Our group makes car parts in several plants. Steel crates of parts now go from store to line by fork truck, through aisles where people walk. We want to take the trucks out of those aisles.

We are tendering for sets of a low driverless vehicle and one castor cart. The vehicle drives under the waiting cart, lifts it off the floor, carries it along our existing magnetic floor tape and sets it down at the line. It shares the aisle with people on foot. It recharges unattended between runs. Our own fitters look after it, and one fitter must be able to change the battery by hand, without a hoist.

The floor is dry, level indoor concrete with joints. The crates and the tape stay as they are.

| Need | Target or limit |
|---|---|
| Sets a year | 200 |
| Payload | 500 kg of parts, in a 70 kg crate |
| Crate (given) | 790 wide, 960 long, 1,200 mm high; four 50 mm square feet on 710 x 906 mm centres |
| Centre of the load | up to 1,000 mm above the floor, up to 100 mm forward or back of the middle |
| Height of the crate's feet, cart standing | 500 mm at most |
| Overall width with cart | 1,500 mm at most |
| Turning on the spot with cart | within a 1,900 mm circle |
| Speed, laden | at least 0.7 m/s |
| Cart's castors when carried | at least 20 mm off the floor, within 10 s |
| Cart standing out of place | still picked up when 20 mm off |
| Running time on one charge | 8 h |
| Mass, vehicle and empty cart | 300 kg at most |
| Floor joints | steps up to 5 mm |
| Floor tape (given) | 30 to 50 mm wide |
| Safety | ISO 3691-4 |

**Design reasoning**

**What the load does to the vehicle**

I allow 150 kg for the vehicle and 75 kg for the cart. With crate and parts the total is 150 + 75 + 70 + 500 = 795 kg, or 7.8 kN on the floor. The lift raises cart, crate, parts and about 30 kg of deck: 675 kg, or 6.6 kN.

The load is tall. The common centre lies at (570 x 1.0 + 75 x 0.35 + 150 x 0.2) / 795 = 0.79 m. Tipping forward in a stop therefore matters as much as strength.

**Layout: low, and turning about its middle**

The 500 mm limit on the crate's feet leaves little height. The cart's top frame is 50 mm tube with its underside at 400 mm, so the lowered pads must pass below that. They stand at 366 mm.

| Choice | Taken | Rejected, and why |
|---|---|---|
| Steering | two driven wheels at mid-length | One steered wheel at the nose turns about the tail. The cart's front corner then sweeps about 2.4 m, against 1.9 allowed |
| Wheel grip | rockers, each with a drive wheel and a front castor | Springs pressing each wheel down with the laden 1.2 kN need 2.4 kN; the empty vehicle weighs 1.5 kN and would rise off its castors |
| Lift | four screws at the corners | A scissor with 500 mm arms and 100 mm of starting height needs 6.6 x 490/100 = 32 kN of push, and crosses the battery's space |
| Gearmotors | right-angle reducers | The servo is 150 mm long. In line, only 34 mm remains for a reducer between arm and centreline |

The cart's corner lies √(660² + 500²) = 828 mm from the turning centre, so the circle is 1,656 mm.

**Rockers that share the weight**

Each arm pivots 270 mm ahead of the drive axle and 250 mm behind the front castor's swivel. With the rear castors 520 mm behind the axle, the two pivots carry 520/790 of the weight, 2.6 kN each. Each drive wheel gets 250/520 of that, 1.2 kN. On a flat floor the share is the same laden or empty, without springs. Rubber buffers stop the arm at 2.5 degrees, about 12 mm at the wheel.

The pivots are also the tipping line. The tail lifts at 9.81 x 270/790 = 3.4 m/s², or 2.6 with the parts 100 mm forward. The brakes give 1.3 N m x 30 = 39 N m a wheel, 1.04 kN together, or 1.3 m/s². On the standing load that needs a friction of 1.04/2.4 = 0.43, and about 0.5 when stopping in reverse, hence a dry floor.

**Drive torque**

Rolling drag at 2% is 160 N and a start at 0.3 m/s² takes 240 N. Over two 150 mm wheels this is 15 N m each. The 400 W servo gives 1.27 x 30 x 0.85 = 32 N m lasting, and the driver allows 80 at peak. At 100 rpm the vehicle does 0.78 m/s.

The wheel overhangs its two 6205 bearings, which sit 25 mm apart. The outer one carries 1.2 x 65.5/25 = 3.1 kN.

**Four screws and one belt**

Tr20x4 screws stand under the four pads, so the load runs straight down and hardly bends the deck. The lead angle of 4 degrees locks itself. At an efficiency of 0.3 they need 6,600 x 0.004 / (2π x 0.3) = 14 N m together. The third servo gives 1.27 x 20 x 0.85 = 22 N m through a 20:1 reducer. One toothed belt turns all four screws alike at 150 rpm, or 10 mm/s. Two profile rails take side loads.

Cones on the deck find the cart's frame from 27 mm off and leave it 1.3 mm of play.

**A cart that straddles the vehicle**

The crate stands on a portal frame with a low castor frame on each side. The tunnel is 770 mm wide, which leaves 85 mm beside the 600 mm body. Raised with the load central, each end of an inner runner carries 1.6 kN at 175 mm from its pad. That is 280 N m, or about 50 MPa in 50 x 50 x 2 tube. Standing, the cart's four castors take 645/4 = 161 kg each, or 193 on the front ones with the parts 100 mm forward. If an uneven floor leaves the weight on two diagonal ones, they take 322 kg each. That would overload the vehicle's 250 kg castors by 29%, so the cart has polyamide ones of the same height, rated 400.

Only 28 mm of each 50 mm crate foot lies over an end tube. The rest would stand on the tray's 1.5 mm sheet, with only friction and a low lip to keep the crate in place. Each foot therefore has an 8 mm steel seat, welded on over the end tube and the outer runner. A 20 mm high piece of steel angle on each seat stops the crate from sliding, and leaves it 10 mm of play each way for the fork truck.

**How 200 sets a year are made**

This volume pays for laser cutting, bending and machining, but not for press tools.

| Pieces | Material | Process and what it asks |
|---|---|---|
| Tub, walls, shelves, ledges | mild steel S235 | laser, bend, weld; threads cut before welding |
| Wheel arms, pivot blocks | aluminium 6061-T6 | milled; bores in few set-ups |
| Axles, hubs, pivot pins | steel C45 | turned; axles and hubs keyed, pins grooved for clips |
| Tyres | rubber NR | moulded onto the hub |
| Lift plate | mild steel S235 | laser; flat, so the lift is built on the bench |
| Lift screws; nuts | steel C45; phosphor bronze | turned and threaded |
| Deck frame | aluminium 6061-T6, 20 mm | laser, then six seats milled in one plane; blank 7 kg, against 21 in steel |
| Fascias, bands | steel DC01, 1.5 mm | laser, corners rolled to 40 mm |
| Caps | ABS | thermoformed in pairs; the radio's aerial ends inside the front one |
| Cart frame | mild steel S235 tube | sawn and welded; closed tubes vented |
| Crate seats; foot stops | mild steel S235 | laser from 8 mm plate; sawn from 50 mm angle; both welded on |

Servos, reducers, castors, bearings, rails, belt, battery, scanners and controls are bought.

**Stopping for people**

A safety scanner looks out of a slot round the nose and another out of the tail. Both feed a safety controller with the stop buttons and foam bumpers. Where a scanner field must be shortened, the vehicle creeps at 0.05 m/s. With one wheel braking alone, at 0.52 kN / 795 kg = 0.65 m/s², a stop then takes 5 mm of delay and 2 mm of braking. The front bumper stands 18 mm ahead of the stop button, which leaves 11 mm for the foam to give before it switches, to be tested. From 0.1 m/s the stop would take all 18 mm.

From full speed, a stop on one wheel's brake takes 0.08 + 0.47 = 0.55 m and swings the vehicle round. The scanner fields are set to cover both; the swing has to be measured first, laden and away from people.

**Power and cables**

A 48 V, 40 Ah battery stands just behind the drive axle. Power cables run along the right side and most signals along the left, tied to posts that lift them over the reducers. Leads loop at the arms and the deck. Charging contacts are on the tail, with a hand socket beside them.

**Assembly and service**

1. Weld and paint chassis and cart.
2. Lower the drive units into the tub, then fit the wheels through the side arches.
3. Build the lift on its plate, level its nuts, and lower it in whole.
4. Fit battery, electrics, covers and bumpers.
5. Screw the deck frame to the lift with the deck down, so that nothing binds. Then fit the pan.

Four locator screws free the pan. With its strap off and its plug pulled, the battery then lifts out through the deck frame.

**Check against the brief**

The vehicle's larger castor wheels, the lower front scanner, the lift's hand drive, the charging station and the floor stops asked for below are not yet in the model that follows. The castor wheels, the front scanner, the hand drive and the scanner fields hold up its release; the floor stops hold up only the first laden run.

- Volume: the processes suit 200 sets a year.
- Payload: missed as yet by the vehicle's rear castors. With the parts 100 mm back they share (795 x 270 + 500 x 100) / 790 = 335 kg, and a twisted floor can put it all on one, rated 250. The larger castors must be rated for that. The lift takes 6.6 kN against 9 kN rated, and a castor of the standing cart 322 kg at most against 400, which leaves room for a cart that is not yet weighed.
- Load centre: met under the brakes, 1.7 with all drag against 2.6 m/s². The drives' peak could reach 2.7, so the controller holds every change of speed to 1.3 as well.
- Crate: fits, with each foot whole on its steel seat and stopped from sliding. Whether 10 mm of play each way suits the fork truck is to be tried.
- Feet height: met, 460 mm with the crate's seats.
- Width: met, 1,320 mm.
- Turning circle: 1,656 mm by geometry; the torque to swivel the laden castors is to be tested.
- Speed: met by calculation, 0.78 m/s.
- Castor clearance and time: met, 26 mm nominal and 6 s for the full 60 mm stroke.
- Pick-up: 27 mm by geometry; to be tested with a laden cart, which has to shift on its castors.
- Running time: not shown. 1,920 Wh / 220 W = 8.7 h holds for a new battery and an estimated draw; aged to 80% of its capacity, it gives 7.0 h. The draw has to be measured, and above 190 W the battery must be larger, yet still light enough to lift by hand.
- Mass: 225 kg estimated. A sum of the pieces comes nearer 256 kg, still inside the limit; to be weighed.
- 5 mm steps: missed. From rest, both front castors together need about 1.5 kN of push, about all that the tyres can grip. The frame also stands on four points, so a twisted floor can take load off one drive wheel. The vehicle needs larger castor wheels; 100 mm ones would still need about 1.3 kN, so their size, the height they take from the shelves and their room to swivel have to be worked out.
- Tape following: to be tested.
- Battery change: 20 kg, from above, without a hoist; to be tried.
- Unattended charging: missed as yet. The vehicle has the contacts; the station's sprung contacts, its charger of 20 A at most and the way it keeps its contacts dead without a vehicle have to be worked out, and both to be tested.
- ISO 3691-4: missed as yet. The front scanner scans 303 mm above the floor, over the 200 mm thick test body that stands for a person lying down. It must scan lower, as the rear one does at 165 mm. The rest is to be assessed and tested.

Weak spots still open:

- The cart overhangs the bumper by about 360 mm on each side, so places with shortened fields must be kept clear of people. When laden, even a shortened field must span the cart's 1,320 mm, and stations need that width free. The buyer has yet to say whether both can be kept; if not, the cart needs switch edges of its own.
- The cart has no brake and needs a level station. Each station needs floor stops round the castors: lower than the 26 mm of lift by more than a 5 mm floor step, ramped against tripping, and with room for the wheels to swivel and for the 20 mm pick-up. They keep the cart from rolling away, but the castors' 30 mm of trail still lets a push take it beyond the 27 mm that the cones find; it must then be put back by hand.
- The lift cannot be lowered by hand. A vehicle that dies laden is charged where it stands, but a failed lift drive would leave the load up. The lift needs a way to turn its belt by hand.
- Belt and drive units are reached only by lifting the whole lift out. Whether the buyer's fitters are equipped for that is to be asked.

design.py (build123d, millimetres) builds the pieces and their assembly, and ends with product, the parts list, where each made piece names the folder of its shop programs. Its other words: bodies: what moves as one, the first standing still; joins: how the copies of a body hold; joints: a tree, each at 0 in the pose drawn; stops: copies that meet at the end of a range; couples: gears, screws, belts and cables; followers: pushed along until they touch; rolls: how it runs on the floor; springs: their two ends; cables: drawn only; order: each copy with the way it comes from, and how far; show: about six seconds of the product at work; along: threaded on before the wire is fixed; carries: the load of its use; yearly: how many are made in a year; spec: the ratings, loads, sizes and flows of such a product; drives: what moves each axis; tools: tool points with their payload; unit: two parts of one bought reducer or screw. Part 1 of 4:

FILE: design.py
"""Under-ride lifting AGV with its castor cart. x across, y along (the nose at -y), z up; millimetres."""

import math
from functools import cache

from build123d import *


# ---------------------------------------------------------------- body
HALF_W, CORNER_R = 300, 40
HALF_L = 650
SKIN, SKIN_R = 1.5, 2  # cover sheet and its inside bend radius
FASCIA_Z, BAND_Z, SLOT_Z, CAP_Z, ROOF_Z = 52, 208, 279, 323, 365  # the nose's storeys
SLOT_END = 500  # the scanner slot runs back to y = -500
NOTCH_W, NOTCH_Z = 60, 218  # shows the scanner's display
SEAM = 1  # each side of a joint between covers
COVER_TOP = CAP_Z - SEAM / 2
RETURN_DEPTH, RETURN_X, RETURN_RELIEF = 16, 256, (2, 5)  # the front fascia's inward flanges: depth, half length, and the bend relief at each end
CAP_T, CAP_DRAFT, CAP_R = 3, 3, 15
CAP_RECESS, CAP_RECESS_Y, CAP_RECESS_DEPTH = (120, 44, 10), -605, 2  # in the roof, over the scanner
PANEL_AT, PANEL_BEZEL, PANEL_CUT, PANEL_GLASS = (137, 130), (214, 150), (192, 138), (160, 92)
PANEL_DEPTH, PANEL_CLAMP_Z = 38, 40
KEYPAD_AT, KEYPAD, KEYPAD_T = (-147, 115), (158, 86), 2
BUTTONS = [(-208, 137), (-163, 137), (-133, 137), (-190, 95), (-160, 95), (-130, 95)]
SOCKET_AT, KEY_SWITCH_AT, STOP_AT = (-88, 137), (-88, 95), (222, 241)
COVER_HOLE = 5.5  # for M4, with room for the weldment's scatter
BUTTON_HOLE, LAMP_D, LAMP_HOLE = 22.3, 10, 10.3  # IEC 60947-5-1 for the buttons
RED_LAMPS, CAP_LAMPS = [(102, 232), (133, 232)], [(-222, 342), (-170, 342), (-196, 342)]  # the last is the pale one
FLANK_LAMP, AIR_SLOT_AT, AIR_SLOT = (-598, 342), (-125, 232), (52, 6, 2.5)  # on the cap's right side; in the band
LENS_Z, LENS_H, LENS_T, LENS_END = 162, 44, 3, 590
LENS_BOND = 0.5  # clear elastic acrylic tape, on which the lenses grow and shrink against the steel
LONG_LENS_X, SHORT_LENS_X = 26, 246  # where the two light bands begin
LEDS = [(x, LENS_Z + LENS_H / 2) for x in (-251, -170, -90, -10, 251)]
ISOLATOR_AT, SERVICE_AT, CHARGE_AT = (140, 265), (192, 296), (0, 245)  # on the tail's band, above its scan, seen from behind
CHARGE_PITCH, CHARGE_SCREW_X, CHARGE_SEAT, CHARGE_COLLAR, CHARGE_STUD, CHARGE_HOLE = 80, 78, 4.5, 9, 17, 23  # collar and stud: so far behind the plate
CHARGE_POLES, CHARGE_SCREWS = ([(s * x, 0) for s in (1, -1)] for x in (CHARGE_PITCH / 2, CHARGE_SCREW_X))
LOUVRE_X, LOUVRE, LOUVRE_PITCH, LOUVRE_COUNT, INLET_Z, OUTLET_Z = -175, (110, 5, 2), 12, 6, 120, 236  # air for the drivers
FASCIA_SCREWS = [(-y, z) for y in (400, 574) for z in (80, 140)]
BAND_SCREWS = [(-400, 228), (-400, 303), (-574, 228)]
COVER_SCREWS = [(y, z) for y in (-358, -100, 100, 358) for z in (75, 308)]
LINER_SCREWS = [(-556, 260), (-524, 260)]
TAB_X, TAB_W, TAB_END = 240, 50, 490  # the bulkheads' tabs carry the caps
CAP_SCREWS = [(s * TAB_X, -y) for s in (1, -1) for y in (410, 475)]
BUMPER_Z, BUMPER_H, BUMPER_OUT = 24, 27, 50  # it stands 18 beyond the stop button; a laden stop from the creep speed takes 7 on one wheel's brake
TAIL_BUMPER_H, TAIL_BUMPER_OUT = 54, 110  # it stands 52 beyond the rear scanner
BUMPER_RAIL, BUMPER_SCREWS, BUMPER_THREAD = (500, 30, 20), (-160, -105, 105, 160), 14
BUMPER_MID = BUMPER_Z + BUMPER_H / 2

# ---------------------------------------------------------------- chassis
PLATE, PLATE_R = 4, 4
WALL_OUT = HALF_W - SKIN
WALL_IN = WALL_OUT - PLATE
KEEL_Z, BAY, APRON = 25, 380, 600  # ground clearance; outer faces of the bulkheads and of the aprons
FLOOR_Z = KEEL_Z + PLATE
CASTOR_X, CASTOR_Y, CASTOR_H, CASTOR_D, CASTOR_TRAIL = 220, 520, 100, 75, 30
CASTOR_HOLES = [(x, y) for x in (-30, 30) for y in (-40, 40)]  # in the castor plate, 80 x 60 apart
CASTOR_PLATE_T = 5
SHELF_Z = CASTOR_H + PLATE
LEDGE_T, LEDGE_W, LEDGE_X, LEDGE_Y = 8, 36, 130, 90
LIFT_BOLTS = [(274, 110), (274, 340), (150, 358)]  # on each ledge
LANE_X, FRONT_LANE_X, LANE_Z, HUMP_Z, GROMMET_HOLE = 170, 125, 130, 144, 42  # power on the right, signals on the left
LANE_KNEES = [(FRONT_LANE_X, -255, LANE_Z), (LANE_X, -125, HUMP_Z), (LANE_X, 110, HUMP_Z), (LANE_X, 215, LANE_Z)]  # low under the pulleys, high over the reducers
BATTERY_GROMMET = (0, 240)
FRONT_GROMMETS, REAR_GROMMETS = ([(-x, LANE_Z), (x, LANE_Z), BATTERY_GROMMET] for x in (FRONT_LANE_X, LANE_X))
LOW_RESTS, TALL_RESTS = [(FRONT_LANE_X, -290), (LANE_X, 240)], [(LANE_X, -106), (LANE_X, 84)]  # posts that the lanes are tied to
REST_FOOT, REST_W, REST_TOP, REST_SLOT = 36, 20, 13, 22  # top and slot lie so far under the lane's middle
SHACKLE_AT, SHACKLE_HOLE = (440, 290), 22  # to hoist or tow it, with the bands off
ARCH_Y, ARCH_Z = 85, 170  # the wheel comes off sideways through the wall
APRON_HOLE_D, APRON_HOLE_Z = 14, 72
READER_Y, READER_W, READER_SCREW_X = -320, 60, 40
BATTERY, BATTERY_Y = (300, 200, 230), 155
BATTERY_PLUG_X = -85
STRAP_W, STRAP_T, STRAP_FOOT = 50, 2, 30
STRAP_PAD, STRAP_GAP = (46, 170, 6), 5  # the pad is squeezed by 17%
STRAP_SCREWS = [(x, BATTERY_Y + y) for y in (-122, 122) for x in (-14, 14)]
BATTERY_STOP = (100, 25, 3)  # angle: length, leg, wall
DOCK_X, DOCK_H, DOCK_FOOT = 100, 66, 54  # bracket of the charging plate: half width, height of its face, lower end of its cheeks

# ---------------------------------------------------------------- wheel drive
TRACK, WHEEL_D, WHEEL_W, RIM_D = 520, 150, 50, 110
AXLE_Z = WHEEL_D / 2
ARM_X, ARM_T, ARM_LIP = 184, 46, 3  # inner face, thickness, lip behind the outer bearing
ARM_MID = ARM_X + ARM_T / 2
# Each arm is a rocker, with the drive wheel at one end and a front castor at the other: the drive wheels carry a third of the weight, laden or empty.
# The pivots are the frame's front tipping line. Laden, its tail lifts at 3.4 m/s2, or 2.6 with the load 100 forward; the brakes give 1.3, and 1.7 with all drag.
PIVOT_Y, ARM_END = -270, -368
ARM_HUB, ARM_NECK = 80, 50  # heights
BUFFER, BUFFER_REACH, BUFFER_THREAD = (25, 17, 6), 80, 7  # rubber: diameter, height, thread; so far before and behind the pivot
BUFFERS = [(0, PIVOT_Y + s * BUFFER_REACH) for s in (-1, 1)]
ARM_SWING = round(math.degrees(math.atan((AXLE_Z - ARM_NECK / 2 - FLOOR_Z - BUFFER[1]) / (BUFFER_REACH + BUFFER[0] / 2))), 1)
BRACKET_X, BRACKET_Y, BRACKET_T = (CASTOR_X - 42, CASTOR_X + 42), (-CASTOR_Y - 50, PIVOT_Y + 50), 20  # lies on the arm and reaches into the nose
BRACKET_TAPER = (PIVOT_Y - 75, PIVOT_Y - 38)  # here it narrows to the arm, to pass the gusset and the block's screws
BRACKET_SCREWS, BRACKET_THREAD = [(x, y) for x in (-11, 11) for y in (ARM_END + 14, PIVOT_Y + 35)], 18
BRACKET_ROOM, BRACKET_WAY_Z = 5, (86, 135)  # round it in the shelf; its window in the bulkhead
BRACKET_WAY_W = BRACKET_X[1] - BRACKET_X[0] + 2 * BRACKET_ROOM
B6205, B6003, B6001, B51104 = (25, 52, 15), (17, 35, 10), (12, 28, 8), (20, 35, 10)  # ISO 15, ISO 104: bore, outside, width
SEAT, SLIP, TIGHT = 0.01, 0.03, 0.02  # a k6 seat over size; a sliding seat under size; an N7 bore under size
OUTER_BEARING_X = ARM_X + ARM_T - ARM_LIP - B6205[2]
AXLE_COLLAR = 10
INNER_BEARING_X = OUTER_BEARING_X - AXLE_COLLAR - B6205[2]
SPACER_L, HUB_L, HUB_BOSS = 5, 38, 44
HUB_X = OUTER_BEARING_X + B6205[2] + SPACER_L
AXLE_FROM, AXLE_TO, STUB_D, AXLE_THREAD = 126, 285, 20, (20, 1.5)
WHEEL_KEY, STUB_KEY, PULLEY_KEY = (8, 7, 28, 4), (6, 6, 40, 3.5), (5, 5, 18, 3)  # DIN 6885 A: width, height, length, depth in the shaft
WHEEL_KEY_X, STUB_KEY_X = 251, 153
MOTOR_KEY, MOTOR_KEY_Z = (5, 5, 20, 3), 18
GEAR_W, GEAR_L, GEAR_AXIS, GEAR_PCD, GEAR_PILOT = 80, 96, 56, 70, 52  # right-angle planetary reducer, 80 frame
MOTOR_W, MOTOR_PILOT, MOTOR_PCD, MOTOR_SHAFT, MOTOR_FLANGE_T = 60, 50, 70, 14, 7  # servo flange, IEC 60072-1
MOTOR_AT, STATOR_L, BRAKE_L, ENCODER_L, PLUG_TOP = 105, 90, 34, 26, 100  # MOTOR_AT: its flange, from the output axis
MOTOR_PLUGS = {"power": 140, "brake": 212, "encoder": 242}  # from the output axis
PIN_D, BUSH_D, BUSH_L, BUSH_FLANGE, BUSH_PLAY = 20, 25, 20, 2, 0.2
FORK_GAP = ARM_T + 2 * (BUSH_FLANGE + BUSH_PLAY)
BLOCK_W, BLOCK_D, BLOCK_H, BLOCK_BASE = 80, 70, 58, 8  # pivot block
CHEEK_X, SET_SCREW_L = 32.5, 12
BLOCK_SCREWS, BLOCK_DOWELS = [(x, y) for x in (-CHEEK_X, CHEEK_X) for y in (-25, 25)], [(0, -25), (0, 25)]
DOUBLER_T, DOUBLER_X, DOUBLER_L = 10, 164, 104  # pad on the floor: thickness, inner edge, length
DOUBLER_TOP = FLOOR_Z + DOUBLER_T
GUSSET_X, GUSSET_YS = 238, (PIVOT_Y - 45, PIVOT_Y + 45)
CLIP, CLIP_GAP, CLIP_GROOVE = (15, 29, 1.5), 0.3, 1.6  # DIN 6799 15: groove, outside, thickness

# ---------------------------------------------------------------- lift; heights with the deck down
STROKE, RAISED, OVERRUN = 60, 39, 2
SCREW_X, SCREW_Y = 200, 300
COLUMNS = [(SCREW_X, -SCREW_Y), (SCREW_X, SCREW_Y), (-SCREW_X, SCREW_Y), (-SCREW_X, -SCREW_Y)]
LIFT_Z, LIFT_T = 195, 6  # underside of the lift plate
LIFT_TOP = LIFT_Z + LIFT_T
TR_D, TR_LEAD, TR_ANGLE, TR_DEPTH, TR_TIP, TR_BORE = 20, 4, 30, 2.25, 1.43, 16  # Tr20x4, ISO 2904
HOUSING_Z, HOUSING_TOP, HOUSING_PILOT, HOUSING_FLANGE, HOUSING_FLANGE_T, HOUSING_PCD = 187, 227, 48, 76, 10, 63
JOURNAL_SPACER = 10
JOURNAL_TOP = HOUSING_Z + 2 * B6003[2] + JOURNAL_SPACER
THRUST_Z = 223
NUT_Z, NUT_L, NUT_D, NUT_FLANGE, NUT_FLANGE_T, NUT_PCD = 252, 32, 32, 60, 10, 46
COLLAR_Z, RELIEF_L = THRUST_Z + B51104[2], 8
COLLAR_T, SCREW_TOP = NUT_Z - OVERRUN - COLLAR_Z, NUT_Z + NUT_L + STROKE + OVERRUN
STOP_D, STOP_T, STOP_WAY = 23, 4, 25  # the washer on each screw's top, and the bore that it passes
NUT_PHASE = (COLLAR_Z + TR_LEAD / 2 - NUT_Z - RAISED) % TR_LEAD  # height of the nut's groove on its +x side
SLEEVE_BOLT_Y, NIPPLE_Z = 21, 32  # the grease nipple lies so far above the sleeve's foot
BELT_PITCH, TEETH, BELT_W, BELT_BACK, PITCH_LINE = 8, 24, 20, 2.4, 0.686  # HTD 8M, ISO 13050
PULLEY_R = round(BELT_PITCH * TEETH / (2 * math.pi) - PITCH_LINE, 2)
BELT_TOOTH_R, BELT_TOOTH_H = 2.6, 3.4
GAP_R, GAP_DEPTH, GAP_FLANK, GAP_TIP, TOOTH_L = 2.7, 3.5, 10, 0.9, 19.5  # a pulley's groove: root radius, depth, flank angle, tip radius, length
PULLEY_Z, PULLEY_FACE, PULLEY_FLANGE, PULLEY_FLANGE_T, PULLEY_BORE, FLANGE_T = 160, 22, 66, 2, 16, 3
PULLEY_L = HOUSING_Z - PULLEY_Z
PULLEY_KEY_Z = 173
LIFT_MOTOR_Y, IDLERS, IDLER_D, IDLER_Z = -300, [(72, -232), (-72, -232)], 60, 163
MOTOR_PLATE, MOTOR_PLATE_T, TENSION = (160, 88), 5, 5  # TENSION: slide each way
MOTOR_PLATE_SCREWS = [(x, y) for x in (-62, 62) for y in (-26, 26)]
MOTOR_Z = LIFT_TOP + MOTOR_PLATE_T
RAIL_X, RAIL_W, RAIL_H, RAIL_Z, RAIL_L, RAIL_HOLES = 250, 20, 17.5, 203, 150, (15, 75, 135)  # size 20 profile rail, ISO 12090
CARRIAGE_H, CARRIAGE_W, CARRIAGE_L, CARRIAGE_Z = 30, 44, 78, 246
CARRIAGE_HOLES = [(u, v) for u in (-16, 16) for v in (-18, 18)]
POST_T, POST_W, POST_BOLT_Y = 30, 50, 14  # the guide legs have the same section
POST_X, LEG_X = RAIL_X + POST_T / 2, RAIL_X - CARRIAGE_H - POST_T / 2
POST_TOP, LEG_Z = RAIL_Z + RAIL_L, LIFT_TOP + 5
FLAG_H, FLAG_T, FLAG_GAP, SIDE_SCREW_X, LIMIT_NOSE = 16, 6, 1.5, 8, 27
LIMIT_ZS = (CARRIAGE_Z - FLAG_H / 2, CARRIAGE_Z + STROKE + FLAG_H / 2)  # the flag's edge meets a sensor's middle at each end
SAFE_SENSOR_Z = LIMIT_ZS[0] + 6  # its flag leaves it 6 up, before the locators enter the cart
FRAME_Z, FRAME_T, SEAT_DEPTH = 340, 20, 2  # the deck's frame, and the seats in its underside
FRAME_TOP, SEAT_Z = FRAME_Z + FRAME_T, FRAME_Z + SEAT_DEPTH
FRAME_OUTSIDE, FRAME_INSIDE = [(230, 240, 10), (240, 255, 10), (240, 360, 15)], [(170, 255, 20), (140, 298, 20)]  # a quarter; the battery passes inside
SLEEVE_SEAT, LEG_SEAT, BOLT_POCKET, FLOAT_HOLE, DECK_THREAD = 64, (40, 62, 9), (30, 70, 9), 10.5, 20  # the M8 have 1.25 of play each way
BOLT_POCKET_DEPTH = 11
DECK_X, DECK_Y, DECK_T, SKIRT = 290, 372, 2, 102
DECK_TOP = FRAME_TOP + DECK_T
PAD, PAD_R = (44, 120, 4), 8
LOCATOR_D, LOCATOR_TIP, LOCATOR_H, SPIGOT_D, SPIGOT_L, LOCATOR_SEAT = 64, 16, 28, 16, 6, 14
LOCATOR_REACH = 31  # from a locator's axis to the walls of the cart's tubes
LOCATOR_Y = 325
CART_SENSOR_Y, CART_SENSOR_SCREW_X, CART_SENSOR_LEAD_Y, PLUG_HOLE = 205, 9, 176, 12
CART_SENSOR_H, CART_SENSOR_SEAT, SENSOR_POCKET, SENSOR_WINDOW = 8, 4.8, (26, 60, 5), (26, 38, 3)
CART_SENSOR_Z = DECK_TOP - 0.5 - CART_SENSOR_H  # sunk under the pan's face, where no cart can stand on it
LOOP_CLIP_Y, DECK_CLIP_Y, LEAD_X, CLIP_EYE = -225, -150, 178, 10  # the deck's two leads and their clips
SAFE_CLIP = (250, -150)  # for the safety sensor's lead
SENSOR_BOX_AT, SENSOR_BOX, SENSOR_BOX_SCREW_Y = (-120, -280), (30, 92, 18), 52  # on the lift plate
PORT_YS, TRUNK_Y, PORT_THREAD, SENSOR_PLUG_L = (36, 20, 4, -12), -34, 6, 26  # four M8 sockets to IEC 61076-2-104, and the lead to the board

# ---------------------------------------------------------------- electrics
SCANNER_Y, SCANNER_Z, SCANNER = -592, 220, (102, 104, 116)
SCANNER_BACK = SCANNER_Y + SCANNER[1] / 2
SCANNER_SCREWS, SCANNER_FOOT_SCREWS = [(-35, 250), (35, 250)], [(-30, -574), (30, -574)]
REAR_SCANNER_Y, REAR_SCANNER_Z = APRON + PLATE + SCANNER[1] / 2, 82  # its axis lies outside the tail, and it scans 165 above the floor
SCANNER_PLATE_SCREWS = [(x, z) for x in (-70, 70) for z in (64, 86)]
TAPE_Y, TAPE_Z, TAPE, TAPE_T = -533, 25, (165, 30, 25), 3
TAPE_SCREW_X, TAPE_HANGER_SCREWS = 60, [(-56, -578), (56, -578)]
DIN_Y, DIN_L, DIN_H, DIN_SCREW_X = -465, 340, 7.5, 162  # top-hat rail 35 x 7.5, EN 60715
MODULES = {"Release relay": (-145, 22.5, 75), "Controller": (-78, 110, 75), "Safety controller": (14, 67.5, 95), "Radio": (68, 30, 85), "Converter": (120, 55, 90)}  # x, width, height
BOARD_AT, BOARD, BOARD_R, BOARD_T, STANDOFF_L = (-224, -548), (130, 84), 3, 1.6, 40  # the left castor bracket rocks under it
BOARD_HOLES = [(x, y) for x in (-60, 60) for y in (-37, 37)]
BOARD_PLUGS = {"left brake": (-48, 34), "right brake": (-36, 34), "lift brake": (-24, 34), "brake rail": (-12, 34), "sensors": (24, 34), "cap lamps": (-58, 0),
               "light band": (-48, -34), "warning lamps": (-30, -34), "speaker": (-12, -34), "bus": (14, -34), "supply": (46, -34)}
PLUG_PITCH = 2.5  # JST XH; each lamp has two poles of its own
CAP_LAMP_POLES, RED_LAMP_POLES = ([PLUG_PITCH * (2 * k + 1 - len(lamps)) for k in range(len(lamps))] for lamps in (CAP_LAMPS + [FLANK_LAMP], RED_LAMPS))
SPEAKER_AT, SPEAKER_SCREWS = (128, -550), [(x, y) for x in (-29, 29) for y in (-29, 29)]
TRAY_Y, TRAY, TRAY_T = 490, (360, 196), 6
TRAY_Z = SHELF_Z + TRAY_T
TRAY_SCREWS = [(x, y) for x in (-172, 172) for y in (470, 576)]
DRIVERS, DRIVER, DRIVER_SCREW_Y = [(x, 510) for x in (14, 70, 126)], (46, 120, 70), 68
DRIVER_PLUGS = {"supply": -48, "motor": -24, "encoder": 0, "safety": 24, "bus": 48}
CONTACTORS, CONTACTOR_SCREW_Y = [(-118, 470, TRAY_Z), (-48, 470, TRAY_Z), (-240, 428, SHELF_Z)], 29  # two for the drives, one for charging
PRECHARGE_AT, PRECHARGE_SCREW_X = (-45, 525), 20
CHOPPER_AT, CHOPPER, CHOPPER_SCREW_Y = (242, 428), (70, 62, 60), 36
FUSES = {"Main fuse": ((-56, 557), 38), "Charge fuse": ((-120, 525), 38), "Control fuse": ((-140, 556), 30)}  # middle, half pitch of the screws
BUSBARS, BUSBAR, BUSBAR_SCREW_X = {"Fuse block": (-72, 412), "Minus busbar": (74, 412)}, (116, 30, 16), 64  # each has an M6 stud for the 10 mm2 feed, and an M4 screw for each branch
BUSBAR_STUD_X, BUSBAR_STUD_H, BUSBAR_SCREW_H = -46, 14, 6
FUSED_WAYS = {name: -21 + 22 * k for k, name in enumerate(("chopper", "driver 3", "driver 2", "driver 1"))}
MINUS_WAYS = {name: -28 + 13 * k for k, name in enumerate(("driver 1", "dock", "driver 2", "service", "driver 3", "chopper", "converter"))}
FUSED_WAY_Y = 8

# ---------------------------------------------------------------- cart and crate
CART_X, TUNNEL_X = 660, 385
CART_Y = 500
TUBE, SILL_H, TUBE_T, POST_H = 50, 140, 2, 160
CART_Z = DECK_TOP + PAD[2] + RAISED
SILL_Z = CART_Z - POST_H - SILL_H
CART_TOP = CART_Z + TUBE
LOCATOR_X, CATCH_Y = SCREW_X - TUBE / 2 - LOCATOR_REACH, LOCATOR_Y + LOCATOR_REACH + TUBE / 2
CART_CASTOR_X, CART_CASTOR_Y, CART_PAD = 490, 395, (CART_X - TUNNEL_X - 2 * TUBE, 110, 8)
VENT_D = 4
CART_LIP, CART_SLOT_AT, CART_SLOT = 16, (520, 350), (60, 110)
CRATE_W, CRATE_H, CRATE_FOOT, CRATE_POST, CRATE_HORN = 790, 1200, 90, 45, (155, 40)
CRATE_L = 960
CRATE_SEAT, CRATE_SEAT_AT = (112, 78, 8), (374, 454)  # lies over end tube and outer runner
FOOT_AT, FOOT_PLAY, FOOT_STOP = (380, 478), 10, (20, 50, 5)  # a foot's outer corner; its play; angle: length, leg, wall
CRATE_Z = CART_TOP + SKIN + CRATE_SEAT[2]

# ---------------------------------------------------------------- standard fasteners
PITCH = {3: 0.5, 4: 0.7, 5: 0.8, 6: 1, 8: 1.25, 12: 1.75}
CLEAR = {3: 3.4, 4: 4.5, 5: 5.5, 6: 6.6, 8: 9, 12: 12.2}
CAP_HEAD = {3: (5.5, 2.5), 4: (7, 3), 5: (8.5, 4), 6: (10, 5), 8: (13, 6), 12: (18, 10)}  # ISO 4762: head, key
BUTTON_HEAD = {4: (7.6, 2.2, 2.5), 6: (10.5, 3.3, 4), 8: (14, 4.4, 5)}  # ISO 7380: head, height, key
ACROSS_FLATS = {8: 13, 12: 18, 20: 30}

CENTRE_DEPTH = 3  # 60-degree centre holes in the shafts

SIDES = (1, -1)
QUARTERS = [(1, -1), (1, 1), (-1, 1), (-1, -1)]
ON_BASE, UNDER_TOP = (Align.CENTER, Align.CENTER, Align.MIN), (Align.CENTER, Align.CENTER, Align.MAX)
NOSE = Plane.XZ.offset(HALF_L)  # the nose's outer face, seen from the front
FLANK = Plane.YZ.offset(HALF_W)


# ================================================================ features
def level(z):
    return Plane.XY.offset(z)


def below(z):
    """A face at height z that looks down, with x as in the piece."""
    return Plane((0, 0, z), x_dir=(1, 0, 0), z_dir=(0, 0, -1))


def circle_of(pcd, count=4, first=45):
    return [(pcd / 2 * math.cos(a := math.radians(first + k * 360 / count)), pcd / 2 * math.sin(a)) for k in range(count)]


def shifted(spots, at):
    return [(x + at[0], y + at[1]) for x, y in spots]


def bore(face, spots, d, depth):
    """Plain holes into a face."""
    with Locations(*[face.location * Pos(*spot) for spot in spots]):
        Cylinder(d / 2, depth, align=UNDER_TOP, mode=Mode.SUBTRACT)


def tap(face, spots, size, depth):
    """Blind threads, drilled three pitches deeper."""
    bore(face, spots, size, depth)
    bore(face, spots, round(size - PITCH[size] + 0.01, 1), depth + 3 * PITCH[size])


def window(face, spots, w, h, r, depth):
    """Rounded openings into a face."""
    with BuildSketch() as opening:
        with Locations(*spots):
            RectangleRounded(w, h, r)
    extrude(face * opening.sketch, -depth, mode=Mode.SUBTRACT)


def block(x, y, z, mode=Mode.ADD):
    """A box between two x, two y and two z."""
    with Locations((sum(x) / 2, sum(y) / 2, sum(z) / 2)):
        Box(abs(x[1] - x[0]), abs(y[1] - y[0]), abs(z[1] - z[0]), mode=mode)


def boss(face, spots, d, height):
    with Locations(*[face.location * Pos(*spot) for spot in spots]):
        Cylinder(d / 2, height, align=ON_BASE)


def outline(corners):
    """A polygon; a third number rounds that corner."""
    with BuildSketch() as shape:
        Polygon(*[c[:2] for c in corners], align=None)
        for x, y, r in (c for c in corners if len(c) == 3):
            fillet(shape.vertices().sort_by_distance((x, y, 0))[0], r)
    face = shape.sketch.face()
    return face if face.normal_at().Z > 0 else -face


def folded(path, t, r):
    """The section of a folded sheet: t thick on the right of the path, with square bends of inside radius r."""
    ways = [(Vector(*b) - Vector(*a)).normalized() for a, b in zip(path, path[1:])]
    right = [Vector(w.Y, -w.X) * t for w in ways]
    near, far = [path[0]], [tuple(Vector(*path[0]) + right[0])[:2]]
    for k, corner in enumerate(path[1:-1]):
        turns_right = ways[k].cross(ways[k + 1]).Z < 0
        near.append((*corner, r + t if turns_right else r))
        far.append((*tuple(Vector(*corner) + right[k] + right[k + 1])[:2], r if turns_right else r + t))
    return outline([*near, path[-1], tuple(Vector(*path[-1]) + right[-1])[:2], *far[::-1]])


def turn(profile):
    """Revolves corners (diameter, z) about z; a third number chamfers that corner."""
    corners = []
    for before, (d, z, *edge), after in zip(profile[-1:] + profile[:-1], profile, profile[1:] + profile[:1]):
        here = Vector(d / 2, z)
        corners += [here + (Vector(o[0] / 2, o[1]) - here).normalized() * edge[0] for o in (before, after)] if edge else [here]
    revolve(Plane.XZ * outline([(c.X, c.Y) for c in corners]), Axis.Z)


def centre_hole(z):
    """For the tailstock, in an end that looks along +z."""
    with Locations((0, 0, z)):
        Cone(0, CENTRE_DEPTH * math.tan(math.radians(30)), CENTRE_DEPTH, align=UNDER_TOP, mode=Mode.SUBTRACT)


def ring(inside, outside, length, edge=0.3):
    with BuildPart() as part:
        turn([(inside, 0, edge), (outside, 0, edge), (outside, length, edge), (inside, length, edge)])
    return part.part


def keyseat(key, shaft_d, z):
    """A closed keyseat on the +x side of a shaft."""
    with BuildSketch() as seat:
        SlotOverall(key[2], key[0], rotation=90)
    extrude(Plane((shaft_d / 2 - key[3], 0, z), x_dir=(0, 1, 0), z_dir=(1, 0, 0)) * seat.sketch, key[1], mode=Mode.SUBTRACT)


def keyway_top(key, shaft_d):
    return shaft_d / 2 - key[3] + key[1] + 0.3


def keyway(key, shaft_d, z):
    """A keyway along the +x side of a bore."""
    block((0, keyway_top(key, shaft_d)), (-key[0] / 2, key[0] / 2), z, Mode.SUBTRACT)


def tube(section, length, mitred=False, vent=False):
    """Hollow section along x; mitres leave the long side at -y. One that welding closes has a vent in its underside"""
    w, h, wall = section
    with BuildPart() as part:
        with BuildSketch(Plane.YZ):
            RectangleRounded(w, h, 2 * wall)
            RectangleRounded(w - 2 * wall, h - 2 * wall, wall, mode=Mode.SUBTRACT)
        extrude(amount=length / 2, both=True)
        for s in SIDES if mitred else ():
            split(bisect_by=Plane((s * (length - w) / 2, 0, 0), z_dir=(s, 1, 0)), keep=Keep.BOTTOM)
        if vent:
            bore(below(-h / 2), [(0, 0)], VENT_D, wall)
    return part.part


def thread_groove(r_root, r_open, z):
    """One turn of a trapezoidal groove that begins on +x at height z."""
    mouth = TR_TIP / 2 + abs(r_open - r_root) * math.tan(math.radians(TR_ANGLE / 2))
    section = Plane.XZ * outline([(r_root, z - TR_TIP / 2), (r_open, z - mouth), (r_open, z + mouth), (r_root, z + TR_TIP / 2)])
    return Solid.sweep(section, Wire([Edge.make_helix(TR_LEAD, TR_LEAD, r_root, center=(0, 0, z))]), is_frenet=True)


# ================================================================ chassis
def make_tub():
    """Floor and both bulkheads, folded from one plate"""
    inner, tab_z = BAY - PLATE, ROOF_Z - CAP_T
    rim_z = tab_z - PLATE - PLATE_R
    floor, bulkheads = level(FLOOR_Z), Plane.XZ.offset(BAY)
    with BuildPart() as part:
        path = [(-TAB_END, tab_z), (-inner, tab_z), (-inner, FLOOR_Z), (inner, FLOOR_Z), (inner, tab_z), (TAB_END, tab_z)]
        extrude(Plane.YZ * folded(path, PLATE, PLATE_R), WALL_IN, both=True)
        for x in ((-HALF_W, -TAB_X - TAB_W / 2), (TAB_W / 2 - TAB_X, TAB_X - TAB_W / 2), (TAB_X + TAB_W / 2, HALF_W)):
            block(x, (-HALF_L, HALF_L), (rim_z, ROOF_Z), Mode.SUBTRACT)
        for s in SIDES:
            # corners that clear the caps; openings for wheel, arm and reducer
            extrude(bulkheads * outline([(s * WALL_IN, CAP_Z), (s * WALL_IN, rim_z), (s * (WALL_IN - 14), rim_z)]), -2 * BAY, mode=Mode.SUBTRACT)
            gear_x, wheel_x = ARM_X - GEAR_L - 4, TRACK / 2 - WHEEL_W / 2 - 4
            half = [(HALF_W, 72), (wheel_x, 72, 8), (wheel_x, 47, 4), (gear_x, 47, 8)]
            extrude(floor * outline([(s * c[0], e * c[1], *c[2:]) for e in SIDES for c in half[::e]]), -PLATE, mode=Mode.SUBTRACT)
            bore(floor, shifted(BLOCK_SCREWS, (s * ARM_MID, PIVOT_Y)), CLEAR[8], PLATE)
            bore(floor, shifted(BUFFERS, (s * ARM_MID, 0)), CLEAR[6], PLATE)
            window(bulkheads, [(s * sum(BRACKET_X) / 2, sum(BRACKET_WAY_Z) / 2)], BRACKET_WAY_W, BRACKET_WAY_Z[1] - BRACKET_WAY_Z[0], BRACKET_ROOM, PLATE)
            bore(floor, [(s * READER_SCREW_X, READER_Y)], 4, PLATE)
            bore(level(tab_z), [(x, s * y) for x, y in CAP_SCREWS], 4, PLATE)
        window(floor, [(0, READER_Y)], READER_W + 2, READER_W + 2, 5, PLATE)
        window(bulkheads, [(-160, 270), (160, 270)], 200, 100, 15, 2 * BAY)
        bore(bulkheads, FRONT_GROMMETS, GROMMET_HOLE, PLATE)
        bore(Plane.XZ.offset(-inner), REAR_GROMMETS, GROMMET_HOLE, PLATE)
    return part.part


def make_side_wall():
    """Lies flat: x is the vehicle's y, y its height"""
    face = level(PLATE)
    with BuildPart() as part:
        extrude(outline([(-APRON, KEEL_Z, 5), (APRON, KEEL_Z, 5), (APRON, CAP_Z - 1, 5), (-SLOT_END, CAP_Z - 1, 5), (-SLOT_END, SLOT_Z, 5), (-APRON, SLOT_Z, 5)]), PLATE)
        extrude(outline([(-ARCH_Y, 0), (ARCH_Y, 0), (ARCH_Y, ARCH_Z, 40), (-ARCH_Y, ARCH_Z, 40)]), PLATE, mode=Mode.SUBTRACT)
        window(face, [(-162, 110)], 84, 110, 20, PLATE)
        window(face, [(228, 110)], 224, 110, 20, PLATE)
        window(face, [(-180, 256), (180, 256)], 320, 76, 20, PLATE)
        window(face, [(-487, 185), (487, 185)], 134, 106, 20, PLATE)
        bore(face, [(s * y, z) for s in SIDES for y, z in FASCIA_SCREWS + BAND_SCREWS] + COVER_SCREWS, 4, PLATE)
        bore(face, LINER_SCREWS, 3, PLATE)
        bore(face, [(s * SHACKLE_AT[0], SHACKLE_AT[1]) for s in SIDES], SHACKLE_HOLE, PLATE)
    return part.part


def shelf():
    """Carries the electrics; its apron carries the bumper"""
    top, apron = level(SHELF_Z), Plane.XZ.offset(APRON)
    with BuildPart() as part:
        extrude(Plane.YZ * folded([(-APRON, KEEL_Z), (-APRON, SHELF_Z), (-BAY, SHELF_Z)], PLATE, PLATE_R), WALL_IN, both=True)
        bore(top, TAPE_HANGER_SCREWS, 4, PLATE)
        bore(apron, [(x, BUMPER_MID) for x in BUMPER_SCREWS], CLEAR[5], PLATE)
        bore(apron, [(0, APRON_HOLE_Z)], APRON_HOLE_D, PLATE)
    return part.part


def make_front_shelf():
    top = level(SHELF_Z)
    with BuildPart() as part:
        add(shelf())
        window(top, [(s * sum(BRACKET_X) / 2, -BAY) for s in SIDES], BRACKET_WAY_W, 2 * (BRACKET_ROOM - BRACKET_Y[0] - BAY), BRACKET_ROOM, PLATE)  # the front castors rock in these
        bore(top, SCANNER_FOOT_SCREWS + [(s * DIN_SCREW_X, DIN_Y) for s in SIDES], 4, PLATE)
        bore(top, shifted(BOARD_HOLES, BOARD_AT), 3, PLATE)
        bore(top, shifted(SPEAKER_SCREWS, SPEAKER_AT), 4, PLATE)
        bore(top, shifted(circle_of(32, 6) + [(0, 0)], SPEAKER_AT), 11, PLATE)  # sound holes
    return part.part


def make_rear_shelf():
    top = level(SHELF_Z)
    with BuildPart() as part:
        add(shelf())
        for s in SIDES:
            bore(top, shifted(CASTOR_HOLES, (s * CASTOR_X, -CASTOR_Y)), CLEAR[8], PLATE)
        bore(top, [(-x, -y) for x, y in TRAY_SCREWS + SHELF_GEAR_SCREWS], 4, PLATE)
        bore(Plane.XZ.offset(APRON), SCANNER_PLATE_SCREWS, 5, PLATE)
    return part.part


def make_ledge():
    """Seat of the lift plate in a corner of the bay"""
    x, y = WALL_IN, BAY - PLATE
    with BuildPart() as part:
        extrude(outline([(x, LEDGE_Y), (x, y - 8), (x - 8, y), (LEDGE_X, y), (LEDGE_X, y - LEDGE_W, 6), (x - LEDGE_W, y - LEDGE_W, 15), (x - LEDGE_W, LEDGE_Y, 6)]), LEDGE_T / 2, both=True)
        bore(level(LEDGE_T / 2), LIFT_BOLTS, 8, LEDGE_T)
        bore(level(LEDGE_T / 2), [(ARM_MID + u, -v) for u, v in BRACKET_SCREWS if v < PIVOT_Y], 14, LEDGE_T)  # the way in for the rockers' front screws
    return part.part


def make_pivot_pad():
    """Under the pivot block, out to the right wall; turned over, it serves the left"""
    front, rear = PIVOT_Y - DOUBLER_L / 2, PIVOT_Y + DOUBLER_L / 2
    with BuildPart() as part:
        extrude(outline([(WALL_IN, front), (WALL_IN, rear), (DOUBLER_X, rear, 8), (DOUBLER_X, front, 8)]), DOUBLER_T / 2, both=True)
        bore(level(DOUBLER_T / 2), shifted(BLOCK_SCREWS, (ARM_MID, PIVOT_Y)), 8, DOUBLER_T)
        bore(level(DOUBLER_T / 2), shifted(BLOCK_DOWELS, (ARM_MID, PIVOT_Y)), 6.1, DOUBLER_T)
    return part.part


def make_gusset():
    """Lies flat: y is its height. Two of them lead a pivot's 2.6 kN, or 3.6 in the hardest stop, into wall and ledge"""
    top = LIFT_Z - LEDGE_T
    with BuildPart() as part:
        extrude(outline([(GUSSET_X, DOUBLER_TOP), (WALL_IN - 6, DOUBLER_TOP), (WALL_IN, DOUBLER_TOP + 6), (WALL_IN, top - 6), (WALL_IN - 6, top), (WALL_IN - LEDGE_W + 2, top)]), PLATE / 2, both=True)
    return part.part


def rest(lane_z):
    """Lies flat: x is the vehicle's y, y its height; a tie runs through its slot."""
    half, top = REST_W / 2, lane_z - REST_TOP
    with BuildPart() as part:
        extrude(outline([(-REST_FOOT / 2, FLOOR_Z), (REST_FOOT / 2, FLOOR_Z), (half, top, 3), (-half, top, 3)]), PLATE / 2, both=True)
        window(level(PLATE / 2), [(0, lane_z - REST_SLOT - 2.5)], 9, 5, 1, PLATE)
    return part.part


def make_cable_rest():
    return rest(LANE_Z)


def make_tall_rest():
    return rest(HUMP_Z)


def make_battery_stop():
    """Angle on the floor, on each side of the battery"""
    length, leg, wall = BATTERY_STOP
    with BuildPart() as part:
        extrude(Plane.YZ * outline([(0, 0), (leg, 0), (leg, wall), (wall, wall), (wall, leg), (0, leg)]), length / 2, both=True)
    return part.part


def make_dock_bracket():
    """Stands on the apron, astride the rear scanner, and takes the dock's push off the band"""
    face, cheek = SKIN - HALF_L, SKIN + PLATE + PLATE_R + 3 - HALF_L
    low, top = CHARGE_AT[1] - DOCK_H / 2, CHARGE_AT[1] + DOCK_H / 2
    with BuildPart() as part:
        extrude(level(DOCK_FOOT) * folded([(DOCK_X, -APRON), (DOCK_X, face), (-DOCK_X, face), (-DOCK_X, -APRON)], PLATE, PLATE_R), top - DOCK_FOOT)
        extrude(FLANK * outline([(-HALF_L, low), (cheek, low, 2), (cheek, SHELF_Z, 20), (-APRON - 12, DOCK_FOOT), (-HALF_L, DOCK_FOOT)]), -2 * HALF_W, mode=Mode.SUBTRACT)
        bore(NOSE.offset(-SKIN), shifted(CHARGE_POLES, CHARGE_AT), CHARGE_HOLE, PLATE)
        bore(NOSE.offset(-SKIN), shifted(CHARGE_SCREWS, CHARGE_AT), 5, PLATE)
    return part.part


def make_battery_strap():
    """Hat over the battery, clear of all cables; z = 0 on the lift plate"""
    y, top = BATTERY[1] / 2 + 1 + STRAP_T, FLOOR_Z + BATTERY[2] + STRAP_GAP + STRAP_T - LIFT_TOP
    with BuildPart() as part:
        path = [(-y - STRAP_FOOT, STRAP_T), (-y, STRAP_T), (-y, top), (y, top), (y, STRAP_T), (y + STRAP_FOOT, STRAP_T)]
        extrude(Plane.YZ * folded(path, STRAP_T, SKIN_R), STRAP_W / 2, both=True)
        bore(level(STRAP_T), shifted(STRAP_SCREWS, (0, -BATTERY_Y)), CLEAR[5], STRAP_T)
    return part.part


def make_strap_pad():
    """Glued under the strap"""
    with BuildPart() as part:
        with BuildSketch():
            RectangleRounded(*STRAP_PAD[:2], PAD_R)
        extrude(amount=STRAP_PAD[2])
    return part.part


# ================================================================ wheel drive: z is the axle, outward; x is the vehicle's y
ARM_OUTLINE_HALF = [(ARM_HUB / 2, ARM_HUB / 2, 10), (-ARM_HUB / 2, ARM_HUB / 2, 5), (-ARM_HUB / 2, ARM_NECK / 2, 9), (ARM_END, ARM_NECK / 2, 5)]


def make_wheel_arm():
    """Rocker; the same both ways up, so that one arm serves both sides"""
    inner, outer = below(0), level(ARM_T)
    with BuildPart() as part:
        extrude(outline([(x, s * y, r) for s in SIDES for x, y, r in ARM_OUTLINE_HALF[::s]]), ARM_T)
        bore(inner, [(0, 0)], B6205[1], ARM_T - ARM_LIP)
        bore(outer, [(0, 0)], B6205[1] - 7, ARM_LIP)
        bore(inner, [(PIVOT_Y, 0)], BUSH_D, ARM_T)
        chamfer([e for e in part.edges().filter_by(GeomType.CIRCLE) if e.is_closed and e.radius in (B6205[1] / 2, BUSH_D / 2) and e.center().Z in (0, ARM_T)], 0.5)
        bore(outer, circle_of(GEAR_PCD), CLEAR[8], ARM_T)
        bore(outer, circle_of(GEAR_PCD), 14, 9)
        for s in SIDES:
            tap(Plane((0, s * ARM_NECK / 2, ARM_T / 2), x_dir=(1, 0, 0), z_dir=(0, s, 0)), [(y, x) for x, y in BRACKET_SCREWS], 8, BRACKET_THREAD)
    return part.part


def make_castor_bracket():
    """Carries the right front castor; turned over, it serves the left. 135 MPa under a knock of 3 kN"""
    face = level(BRACKET_T / 2)
    inner, outer = ([(wide, BRACKET_Y[0], 8), (wide, BRACKET_TAPER[0], 20), (narrow, BRACKET_TAPER[1], 20), (narrow, BRACKET_Y[1], 8)] for wide, narrow in zip(BRACKET_X, (ARM_X, ARM_X + ARM_T)))
    with BuildPart() as part:
        extrude(outline(inner[::-1] + outer), BRACKET_T / 2, both=True)
        bore(face, shifted(BRACKET_SCREWS, (ARM_MID, 0)), CLEAR[8], BRACKET_T)
        bore(face, shifted(CASTOR_HOLES, (CASTOR_X, -CASTOR_Y)), 8, BRACKET_T)
    return part.part


def make_axle():
    """Two k6 bearing seats with a collar between, a stub for the reducer and a seat for the hub"""
    d, stub, seat, nut_x = B6205[0] + SEAT, STUB_D - SLIP, B6205[0] - SLIP, HUB_X + HUB_L - 1
    thread_d, pitch = AXLE_THREAD
    with BuildPart() as part:
        turn([(0, AXLE_FROM), (stub, AXLE_FROM, 1), (stub, INNER_BEARING_X - 1), (d, INNER_BEARING_X - 1, 1), (d, OUTER_BEARING_X - AXLE_COLLAR),
              (31, OUTER_BEARING_X - AXLE_COLLAR, 0.5), (31, OUTER_BEARING_X, 0.5), (d, OUTER_BEARING_X), (d, HUB_X - SPACER_L), (seat, HUB_X - SPACER_L + 0.1),
              (seat, nut_x, 1), (thread_d - 2.4, nut_x), (thread_d - 2.4, nut_x + 2 * pitch), (thread_d, nut_x + 2 * pitch), (thread_d, AXLE_TO, 1), (0, AXLE_TO)])
        keyseat(WHEEL_KEY, B6205[0], WHEEL_KEY_X)
        keyseat(STUB_KEY, STUB_D, STUB_KEY_X)
        centre_hole(AXLE_TO)
    return part.part


def make_wheel_spacer():
    return ring(B6205[0] + 0.1, 33, SPACER_L)


RIM_FROM = TRACK / 2 - WHEEL_W / 2 - HUB_X


def make_wheel_hub():
    """25 H7 bore with an 8 mm keyway; the tread is bonded to its rim"""
    far = RIM_FROM + WHEEL_W
    with BuildPart() as part:
        turn([(B6205[0], 0, 0.5), (HUB_BOSS, 0, 0.5), (HUB_BOSS, RIM_FROM), (RIM_D, RIM_FROM), (RIM_D, far), (RIM_D - 12, far, 0.5), (RIM_D - 12, HUB_L), (B6205[0], HUB_L, 0.5)])
        keyway(WHEEL_KEY, B6205[0], (0, HUB_L))
        bore(level(HUB_L), circle_of(72, 6, 30), 20, HUB_L)
    return part.part


def make_tyre():
    """Solid rubber of 80 Shore A, vulcanised on the hub"""
    with BuildPart() as part:
        turn([(RIM_D, RIM_FROM), (WHEEL_D, RIM_FROM, 3), (WHEEL_D, RIM_FROM + WHEEL_W, 3), (RIM_D, RIM_FROM + WHEEL_W)])
    return part.part


def make_pivot_block():
    """Fork for the arm, screwed down through its cheeks; stands on z = 0 with the pin along x"""
    with BuildPart() as part:
        Box(BLOCK_W, BLOCK_D, BLOCK_H, align=ON_BASE)
        block((-FORK_GAP / 2, FORK_GAP / 2), (-BLOCK_D, BLOCK_D), (BLOCK_BASE, BLOCK_H), Mode.SUBTRACT)
        bore(Plane.YZ.offset(BLOCK_W / 2), [(0, AXLE_Z - DOUBLER_TOP)], PIN_D, BLOCK_W)
        bore(level(BLOCK_H), BLOCK_SCREWS, CLEAR[8], BLOCK_H)
        bore(level(BLOCK_H), [(CHEEK_X, 0)], 6, SET_SCREW_L + PIN_D / 2)  # a set screw keeps the pin from turning in the cheeks
        bore(level(BLOCK_BASE), BLOCK_DOWELS, 5.98, BLOCK_BASE)
    return part.part


def make_pivot_pin():
    """Grooved at both ends for DIN 6799 clips"""
    d, groove = PIN_D - 0.04, BLOCK_W / 2 + CLIP_GAP
    half = [(d, groove), (CLIP[0], groove), (CLIP[0], groove + CLIP_GROOVE), (d, groove + CLIP_GROOVE), (d, groove + 4.5, 1), (0, groove + 4.5)]
    with BuildPart() as part:
        turn([(c[0], -c[1], *c[2:]) for c in half[::-1]] + half)
        centre_hole(groove + 4.5)
    return part.part


def make_pivot_bush():
    """Flange under z = 0"""
    with BuildPart() as part:
        turn([(PIN_D + 0.02, -BUSH_FLANGE, 0.4), (BUSH_D + 9, -BUSH_FLANGE, 0.3), (BUSH_D + 9, 0), (BUSH_D + 0.04, 0), (BUSH_D + 0.04, BUSH_L, 0.5), (PIN_D + 0.02, BUSH_L, 0.4)])
    return part.part


# ================================================================ lift
SENSOR_BOX_SCREWS = shifted([(0, s * SENSOR_BOX_SCREW_Y) for s in SIDES], SENSOR_BOX_AT)


def make_lift_plate():
    """Carries the whole lift; the battery stands in its window"""
    face = level(LIFT_T)
    with BuildPart() as part:
        with BuildSketch():
            RectangleRounded(2 * DECK_X, 2 * DECK_Y, 15)
        extrude(amount=LIFT_T)
        for half in ([(240, -195, 25), (240, -45, 10), (186, -45, 10), (186, 10, 10)], [(240, 48, 10), (240, 250, 20), (170, 250, 5), (170, 264, 5)]):
            extrude(outline([(s * x, y, r) for s in SIDES for x, y, r in half[::s]]), LIFT_T, mode=Mode.SUBTRACT)
        bore(face, STRAP_SCREWS, 5, LIFT_T)
        bore(face, SENSOR_BOX_SCREWS, 4, LIFT_T)
        window(face, [(0, 318)], 250, 50, 15, LIFT_T)
        window(face, [(0, LIFT_MOTOR_Y)], 80, 80 + 2 * TENSION, 8, LIFT_T)
        bore(face, COLUMNS, HOUSING_PILOT + 0.3, LIFT_T)
        bore(face, [spot for at in COLUMNS for spot in shifted(circle_of(HOUSING_PCD), at)], 6, LIFT_T)
        bore(face, shifted(MOTOR_PLATE_SCREWS, (0, LIFT_MOTOR_Y)), 6, LIFT_T)
        bore(face, IDLERS, CLEAR[12], LIFT_T)
        bore(face, [(sx * x, sy * y) for sx, sy in QUARTERS for x, y in LIFT_BOLTS], 10.5, LIFT_T)
        bore(face, [(sx * POST_X, sy * POST_BOLT_Y) for sx, sy in QUARTERS], CLEAR[8], LIFT_T)
    return part.part


def make_screw_housing():
    """Two 6003 from below in one N7 bore, the thrust bearing in a loose pocket above; z = 0 on the lift plate"""
    foot, top, stop, thrust = HOUSING_Z - LIFT_TOP, HOUSING_TOP - LIFT_TOP, JOURNAL_TOP + 0.5 - LIFT_TOP, THRUST_Z - LIFT_TOP
    with BuildPart() as part:
        turn([(B6003[1] - TIGHT, foot, 0.5), (HOUSING_PILOT, foot, 1), (HOUSING_PILOT, 0), (HOUSING_FLANGE, 0, 0.5), (HOUSING_FLANGE, HOUSING_FLANGE_T, 0.5), (50, HOUSING_FLANGE_T), (50, top, 0.5),
              (B51104[1] + 0.5, top, 0.5), (B51104[1] + 0.5, thrust), (24, thrust), (24, stop + 1), (30, stop + 1), (30, stop), (B6003[1] - TIGHT, stop)])
        bore(level(HOUSING_FLANGE_T), circle_of(HOUSING_PCD), CLEAR[6], HOUSING_FLANGE_T)
    return part.part


def lift_screw_blank():
    """z = 0 under the collar, where it stands on the thrust bearing; the collar's top is the nut's lower hard stop"""
    end, foot, shoulder, top = PULLEY_Z + 0.5 - COLLAR_Z, HOUSING_Z + 0.5 - COLLAR_Z, JOURNAL_TOP - COLLAR_Z, SCREW_TOP - COLLAR_Z
    journal, relief = B6003[0] + SEAT, TR_D - 2 * TR_DEPTH - 0.5
    with BuildPart() as part:
        turn([(0, end), (PULLEY_BORE - SLIP, end, 0.8), (PULLEY_BORE - SLIP, foot), (journal, foot + 1), (journal, shoulder), (B51104[0] + SEAT, shoulder, 0.3), (B51104[0] + SEAT, 0),
              (32, 0, 0.5), (32, COLLAR_T, 0.5), (relief, COLLAR_T), (relief, COLLAR_T + RELIEF_L), (TR_D, COLLAR_T + RELIEF_L), (TR_D, top, 1), (0, top)])
    return part.part


@cache
def make_lift_screw():
    """Tr20x4, right hand: a lead angle of 4 degrees locks itself"""
    groove = thread_groove(TR_D / 2 - TR_DEPTH, TR_D / 2 + 0.3, 0)
    with BuildPart() as part:
        add(lift_screw_blank())
        keyseat(PULLEY_KEY, PULLEY_BORE, PULLEY_KEY_Z - COLLAR_Z)
        tap(below(PULLEY_Z + 0.5 - COLLAR_Z), [(0, 0)], 6, 12)
        tap(level(SCREW_TOP - COLLAR_Z), [(0, 0)], 8, 14)
        for z in range(TR_LEAD * (COLLAR_T // TR_LEAD + 1), SCREW_TOP - COLLAR_Z + TR_LEAD, TR_LEAD):
            add(Pos(0, 0, z) * groove, mode=Mode.SUBTRACT, clean=False)
    return part.part

def lift_nut_blank():
    with BuildPart() as part:
        turn([(TR_BORE, 0, 0.5), (NUT_FLANGE, 0, 0.5), (NUT_FLANGE, NUT_FLANGE_T, 0.5), (NUT_D - SLIP, NUT_FLANGE_T), (NUT_D - SLIP, NUT_L, 1), (TR_BORE, NUT_L, 0.5)])
    return part.part


@cache
def make_lift_nut():
    """Tr20x4 with 0.2 of backlash"""
    groove = thread_groove(TR_BORE / 2 + TR_DEPTH, TR_BORE / 2 - 0.3, NUT_PHASE)
    with BuildPart() as part:
        add(lift_nut_blank())
        bore(below(0), circle_of(NUT_PCD), CLEAR[5], NUT_FLANGE_T)
        bore(below(0), circle_of(NUT_PCD), 9.5, 5.5)
        for z in range(-TR_LEAD, NUT_L + TR_LEAD, TR_LEAD):
            add(Pos(0, 0, z) * groove, mode=Mode.SUBTRACT, clean=False)
    return part.part


NIPPLE_FACE = Plane((-NUT_FLANGE / 2, 0, NIPPLE_Z), x_dir=(0, -1, 0), z_dir=(-1, 0, 0))


def make_lift_sleeve():
    """Stands on the nut's flange and carries the deck; its nipple greases the screw just above the nut"""
    top, seat = SEAT_Z - NUT_Z - NUT_FLANGE_T, NUT_L - NUT_FLANGE_T + 1
    with BuildPart() as part:
        turn([(NUT_D, 0, 1), (NUT_FLANGE, 0, 0.5), (NUT_FLANGE, top, 0.5), (STOP_WAY, top, 0.5), (STOP_WAY, seat), (NUT_D, seat)])
        tap(below(0), circle_of(NUT_PCD), 5, 14)
        tap(level(top), [(0, s * SLEEVE_BOLT_Y) for s in SIDES], 8, DECK_THREAD)
        bore(NIPPLE_FACE, [(0, 0)], 6, NUT_FLANGE / 2)
    return part.part


def make_bearing_spacer():
    return ring(B6003[0] + 0.1, 22, JOURNAL_SPACER)


def pulley_blank():
    relief, flange_top = 2 * (PULLEY_R - GAP_DEPTH) - 1, PULLEY_FACE + PULLEY_FLANGE_T
    with BuildPart() as part:
        turn([(PULLEY_BORE, 0, 0.5), (2 * PULLEY_R, 0), (2 * PULLEY_R, TOOTH_L), (relief, TOOTH_L), (relief, PULLEY_FACE), (PULLEY_FLANGE, PULLEY_FACE),
              (PULLEY_FLANGE, flange_top, 0.5), (25, flange_top), (25, PULLEY_L, 0.3), (PULLEY_BORE, PULLEY_L, 0.5)])
    return part.part


def tooth_gap(inset=0):
    """One side of the groove on +x, inset from the metal: its root, both ends of its flank, and the end of its rounded tip."""
    lean = math.radians(GAP_FLANK)
    root, along, across = Vector(PULLEY_R - GAP_DEPTH + GAP_R, 0), Vector(math.cos(lean), math.sin(lean)), Vector(-math.sin(lean), math.cos(lean))
    start = root + across * (GAP_R + GAP_TIP)
    tip = start + along * (math.sqrt(start.dot(along) ** 2 + (PULLEY_R - GAP_TIP) ** 2 - start.length ** 2) - start.dot(along))
    return root - Vector(GAP_R - inset, 0), root + across * (GAP_R - inset), tip - across * (GAP_TIP + inset), tip + tip.normalized() * (GAP_TIP + inset)


def make_pulley():
    """24 teeth HTD 8M, with one flange of its own"""
    root, low, high, tip = tooth_gap()
    with BuildSketch() as gap:
        with BuildLine():
            RadiusArc(root, low, GAP_R)
            Line(low, high)
            RadiusArc(high, tip, -GAP_TIP)
            Polyline(tip, tip * 1.1, (tip.X * 1.1, 0))
            mirror(about=Plane.XZ)
        make_face()
    with BuildPart() as part:
        add(pulley_blank())
        with BuildSketch():
            with PolarLocations(0, TEETH):
                add(gap.sketch)
        extrude(amount=TOOTH_L, dir=(0, 0, 1), mode=Mode.SUBTRACT)
        keyway(PULLEY_KEY, PULLEY_BORE, (0, PULLEY_L))
    return part.part


def make_pulley_flange():
    """Second flange and end washer in one"""
    with BuildPart() as part:
        Cylinder(PULLEY_FLANGE / 2, FLANGE_T, align=ON_BASE)
        bore(level(FLANGE_T), [(0, 0)], CLEAR[6], FLANGE_T)
    return part.part


def make_idler():
    """Runs on the belt's back, on two 6001; z = 0 under the bearings"""
    seat = 2 * B6001[2]
    with BuildPart() as part:
        turn([(B6001[1] - TIGHT, -4, 0.5), (IDLER_D, -4, 0.5), (IDLER_D, seat + 4, 0.5), (24, seat + 4, 0.5), (24, seat), (B6001[1] - TIGHT, seat)])
    return part.part


def make_idler_spacer():
    return ring(CLEAR[12], 17, LIFT_Z - IDLER_Z - 2 * B6001[2])


def make_motor_plate():
    """Slides in its slots to tension the belt"""
    face = level(MOTOR_PLATE_T)
    with BuildPart() as part:
        with BuildSketch():
            RectangleRounded(*MOTOR_PLATE, 8)
            with Locations(*MOTOR_PLATE_SCREWS):
                SlotCenterToCenter(2 * TENSION, CLEAR[6], rotation=90, mode=Mode.SUBTRACT)
        extrude(amount=MOTOR_PLATE_T)
        bore(face, [(0, 0)], GEAR_PILOT + 0.3, MOTOR_PLATE_T)
        bore(face, circle_of(GEAR_PCD), CLEAR[8], MOTOR_PLATE_T)
    return part.part


def make_rail_post():
    """The rail lies on its -x face, the sensors on its -y face"""
    height = POST_TOP - LIFT_TOP
    ends = [(0, s * POST_BOLT_Y) for s in SIDES]
    with BuildPart() as part:
        Box(POST_T, POST_W, height, align=ON_BASE)
        tap(below(0), ends, 8, 16)
        tap(Plane((-POST_T / 2, 0, 0), x_dir=(0, -1, 0), z_dir=(-1, 0, 0)), [(0, RAIL_Z + z - LIFT_TOP) for z in RAIL_HOLES], 5, 12)
        tap(Plane.XZ.offset(POST_W / 2), [(s * SIDE_SCREW_X, z - LIFT_TOP) for s in SIDES for z in (*LIMIT_ZS, SAFE_SENSOR_Z)], 3, 7)
    return part.part
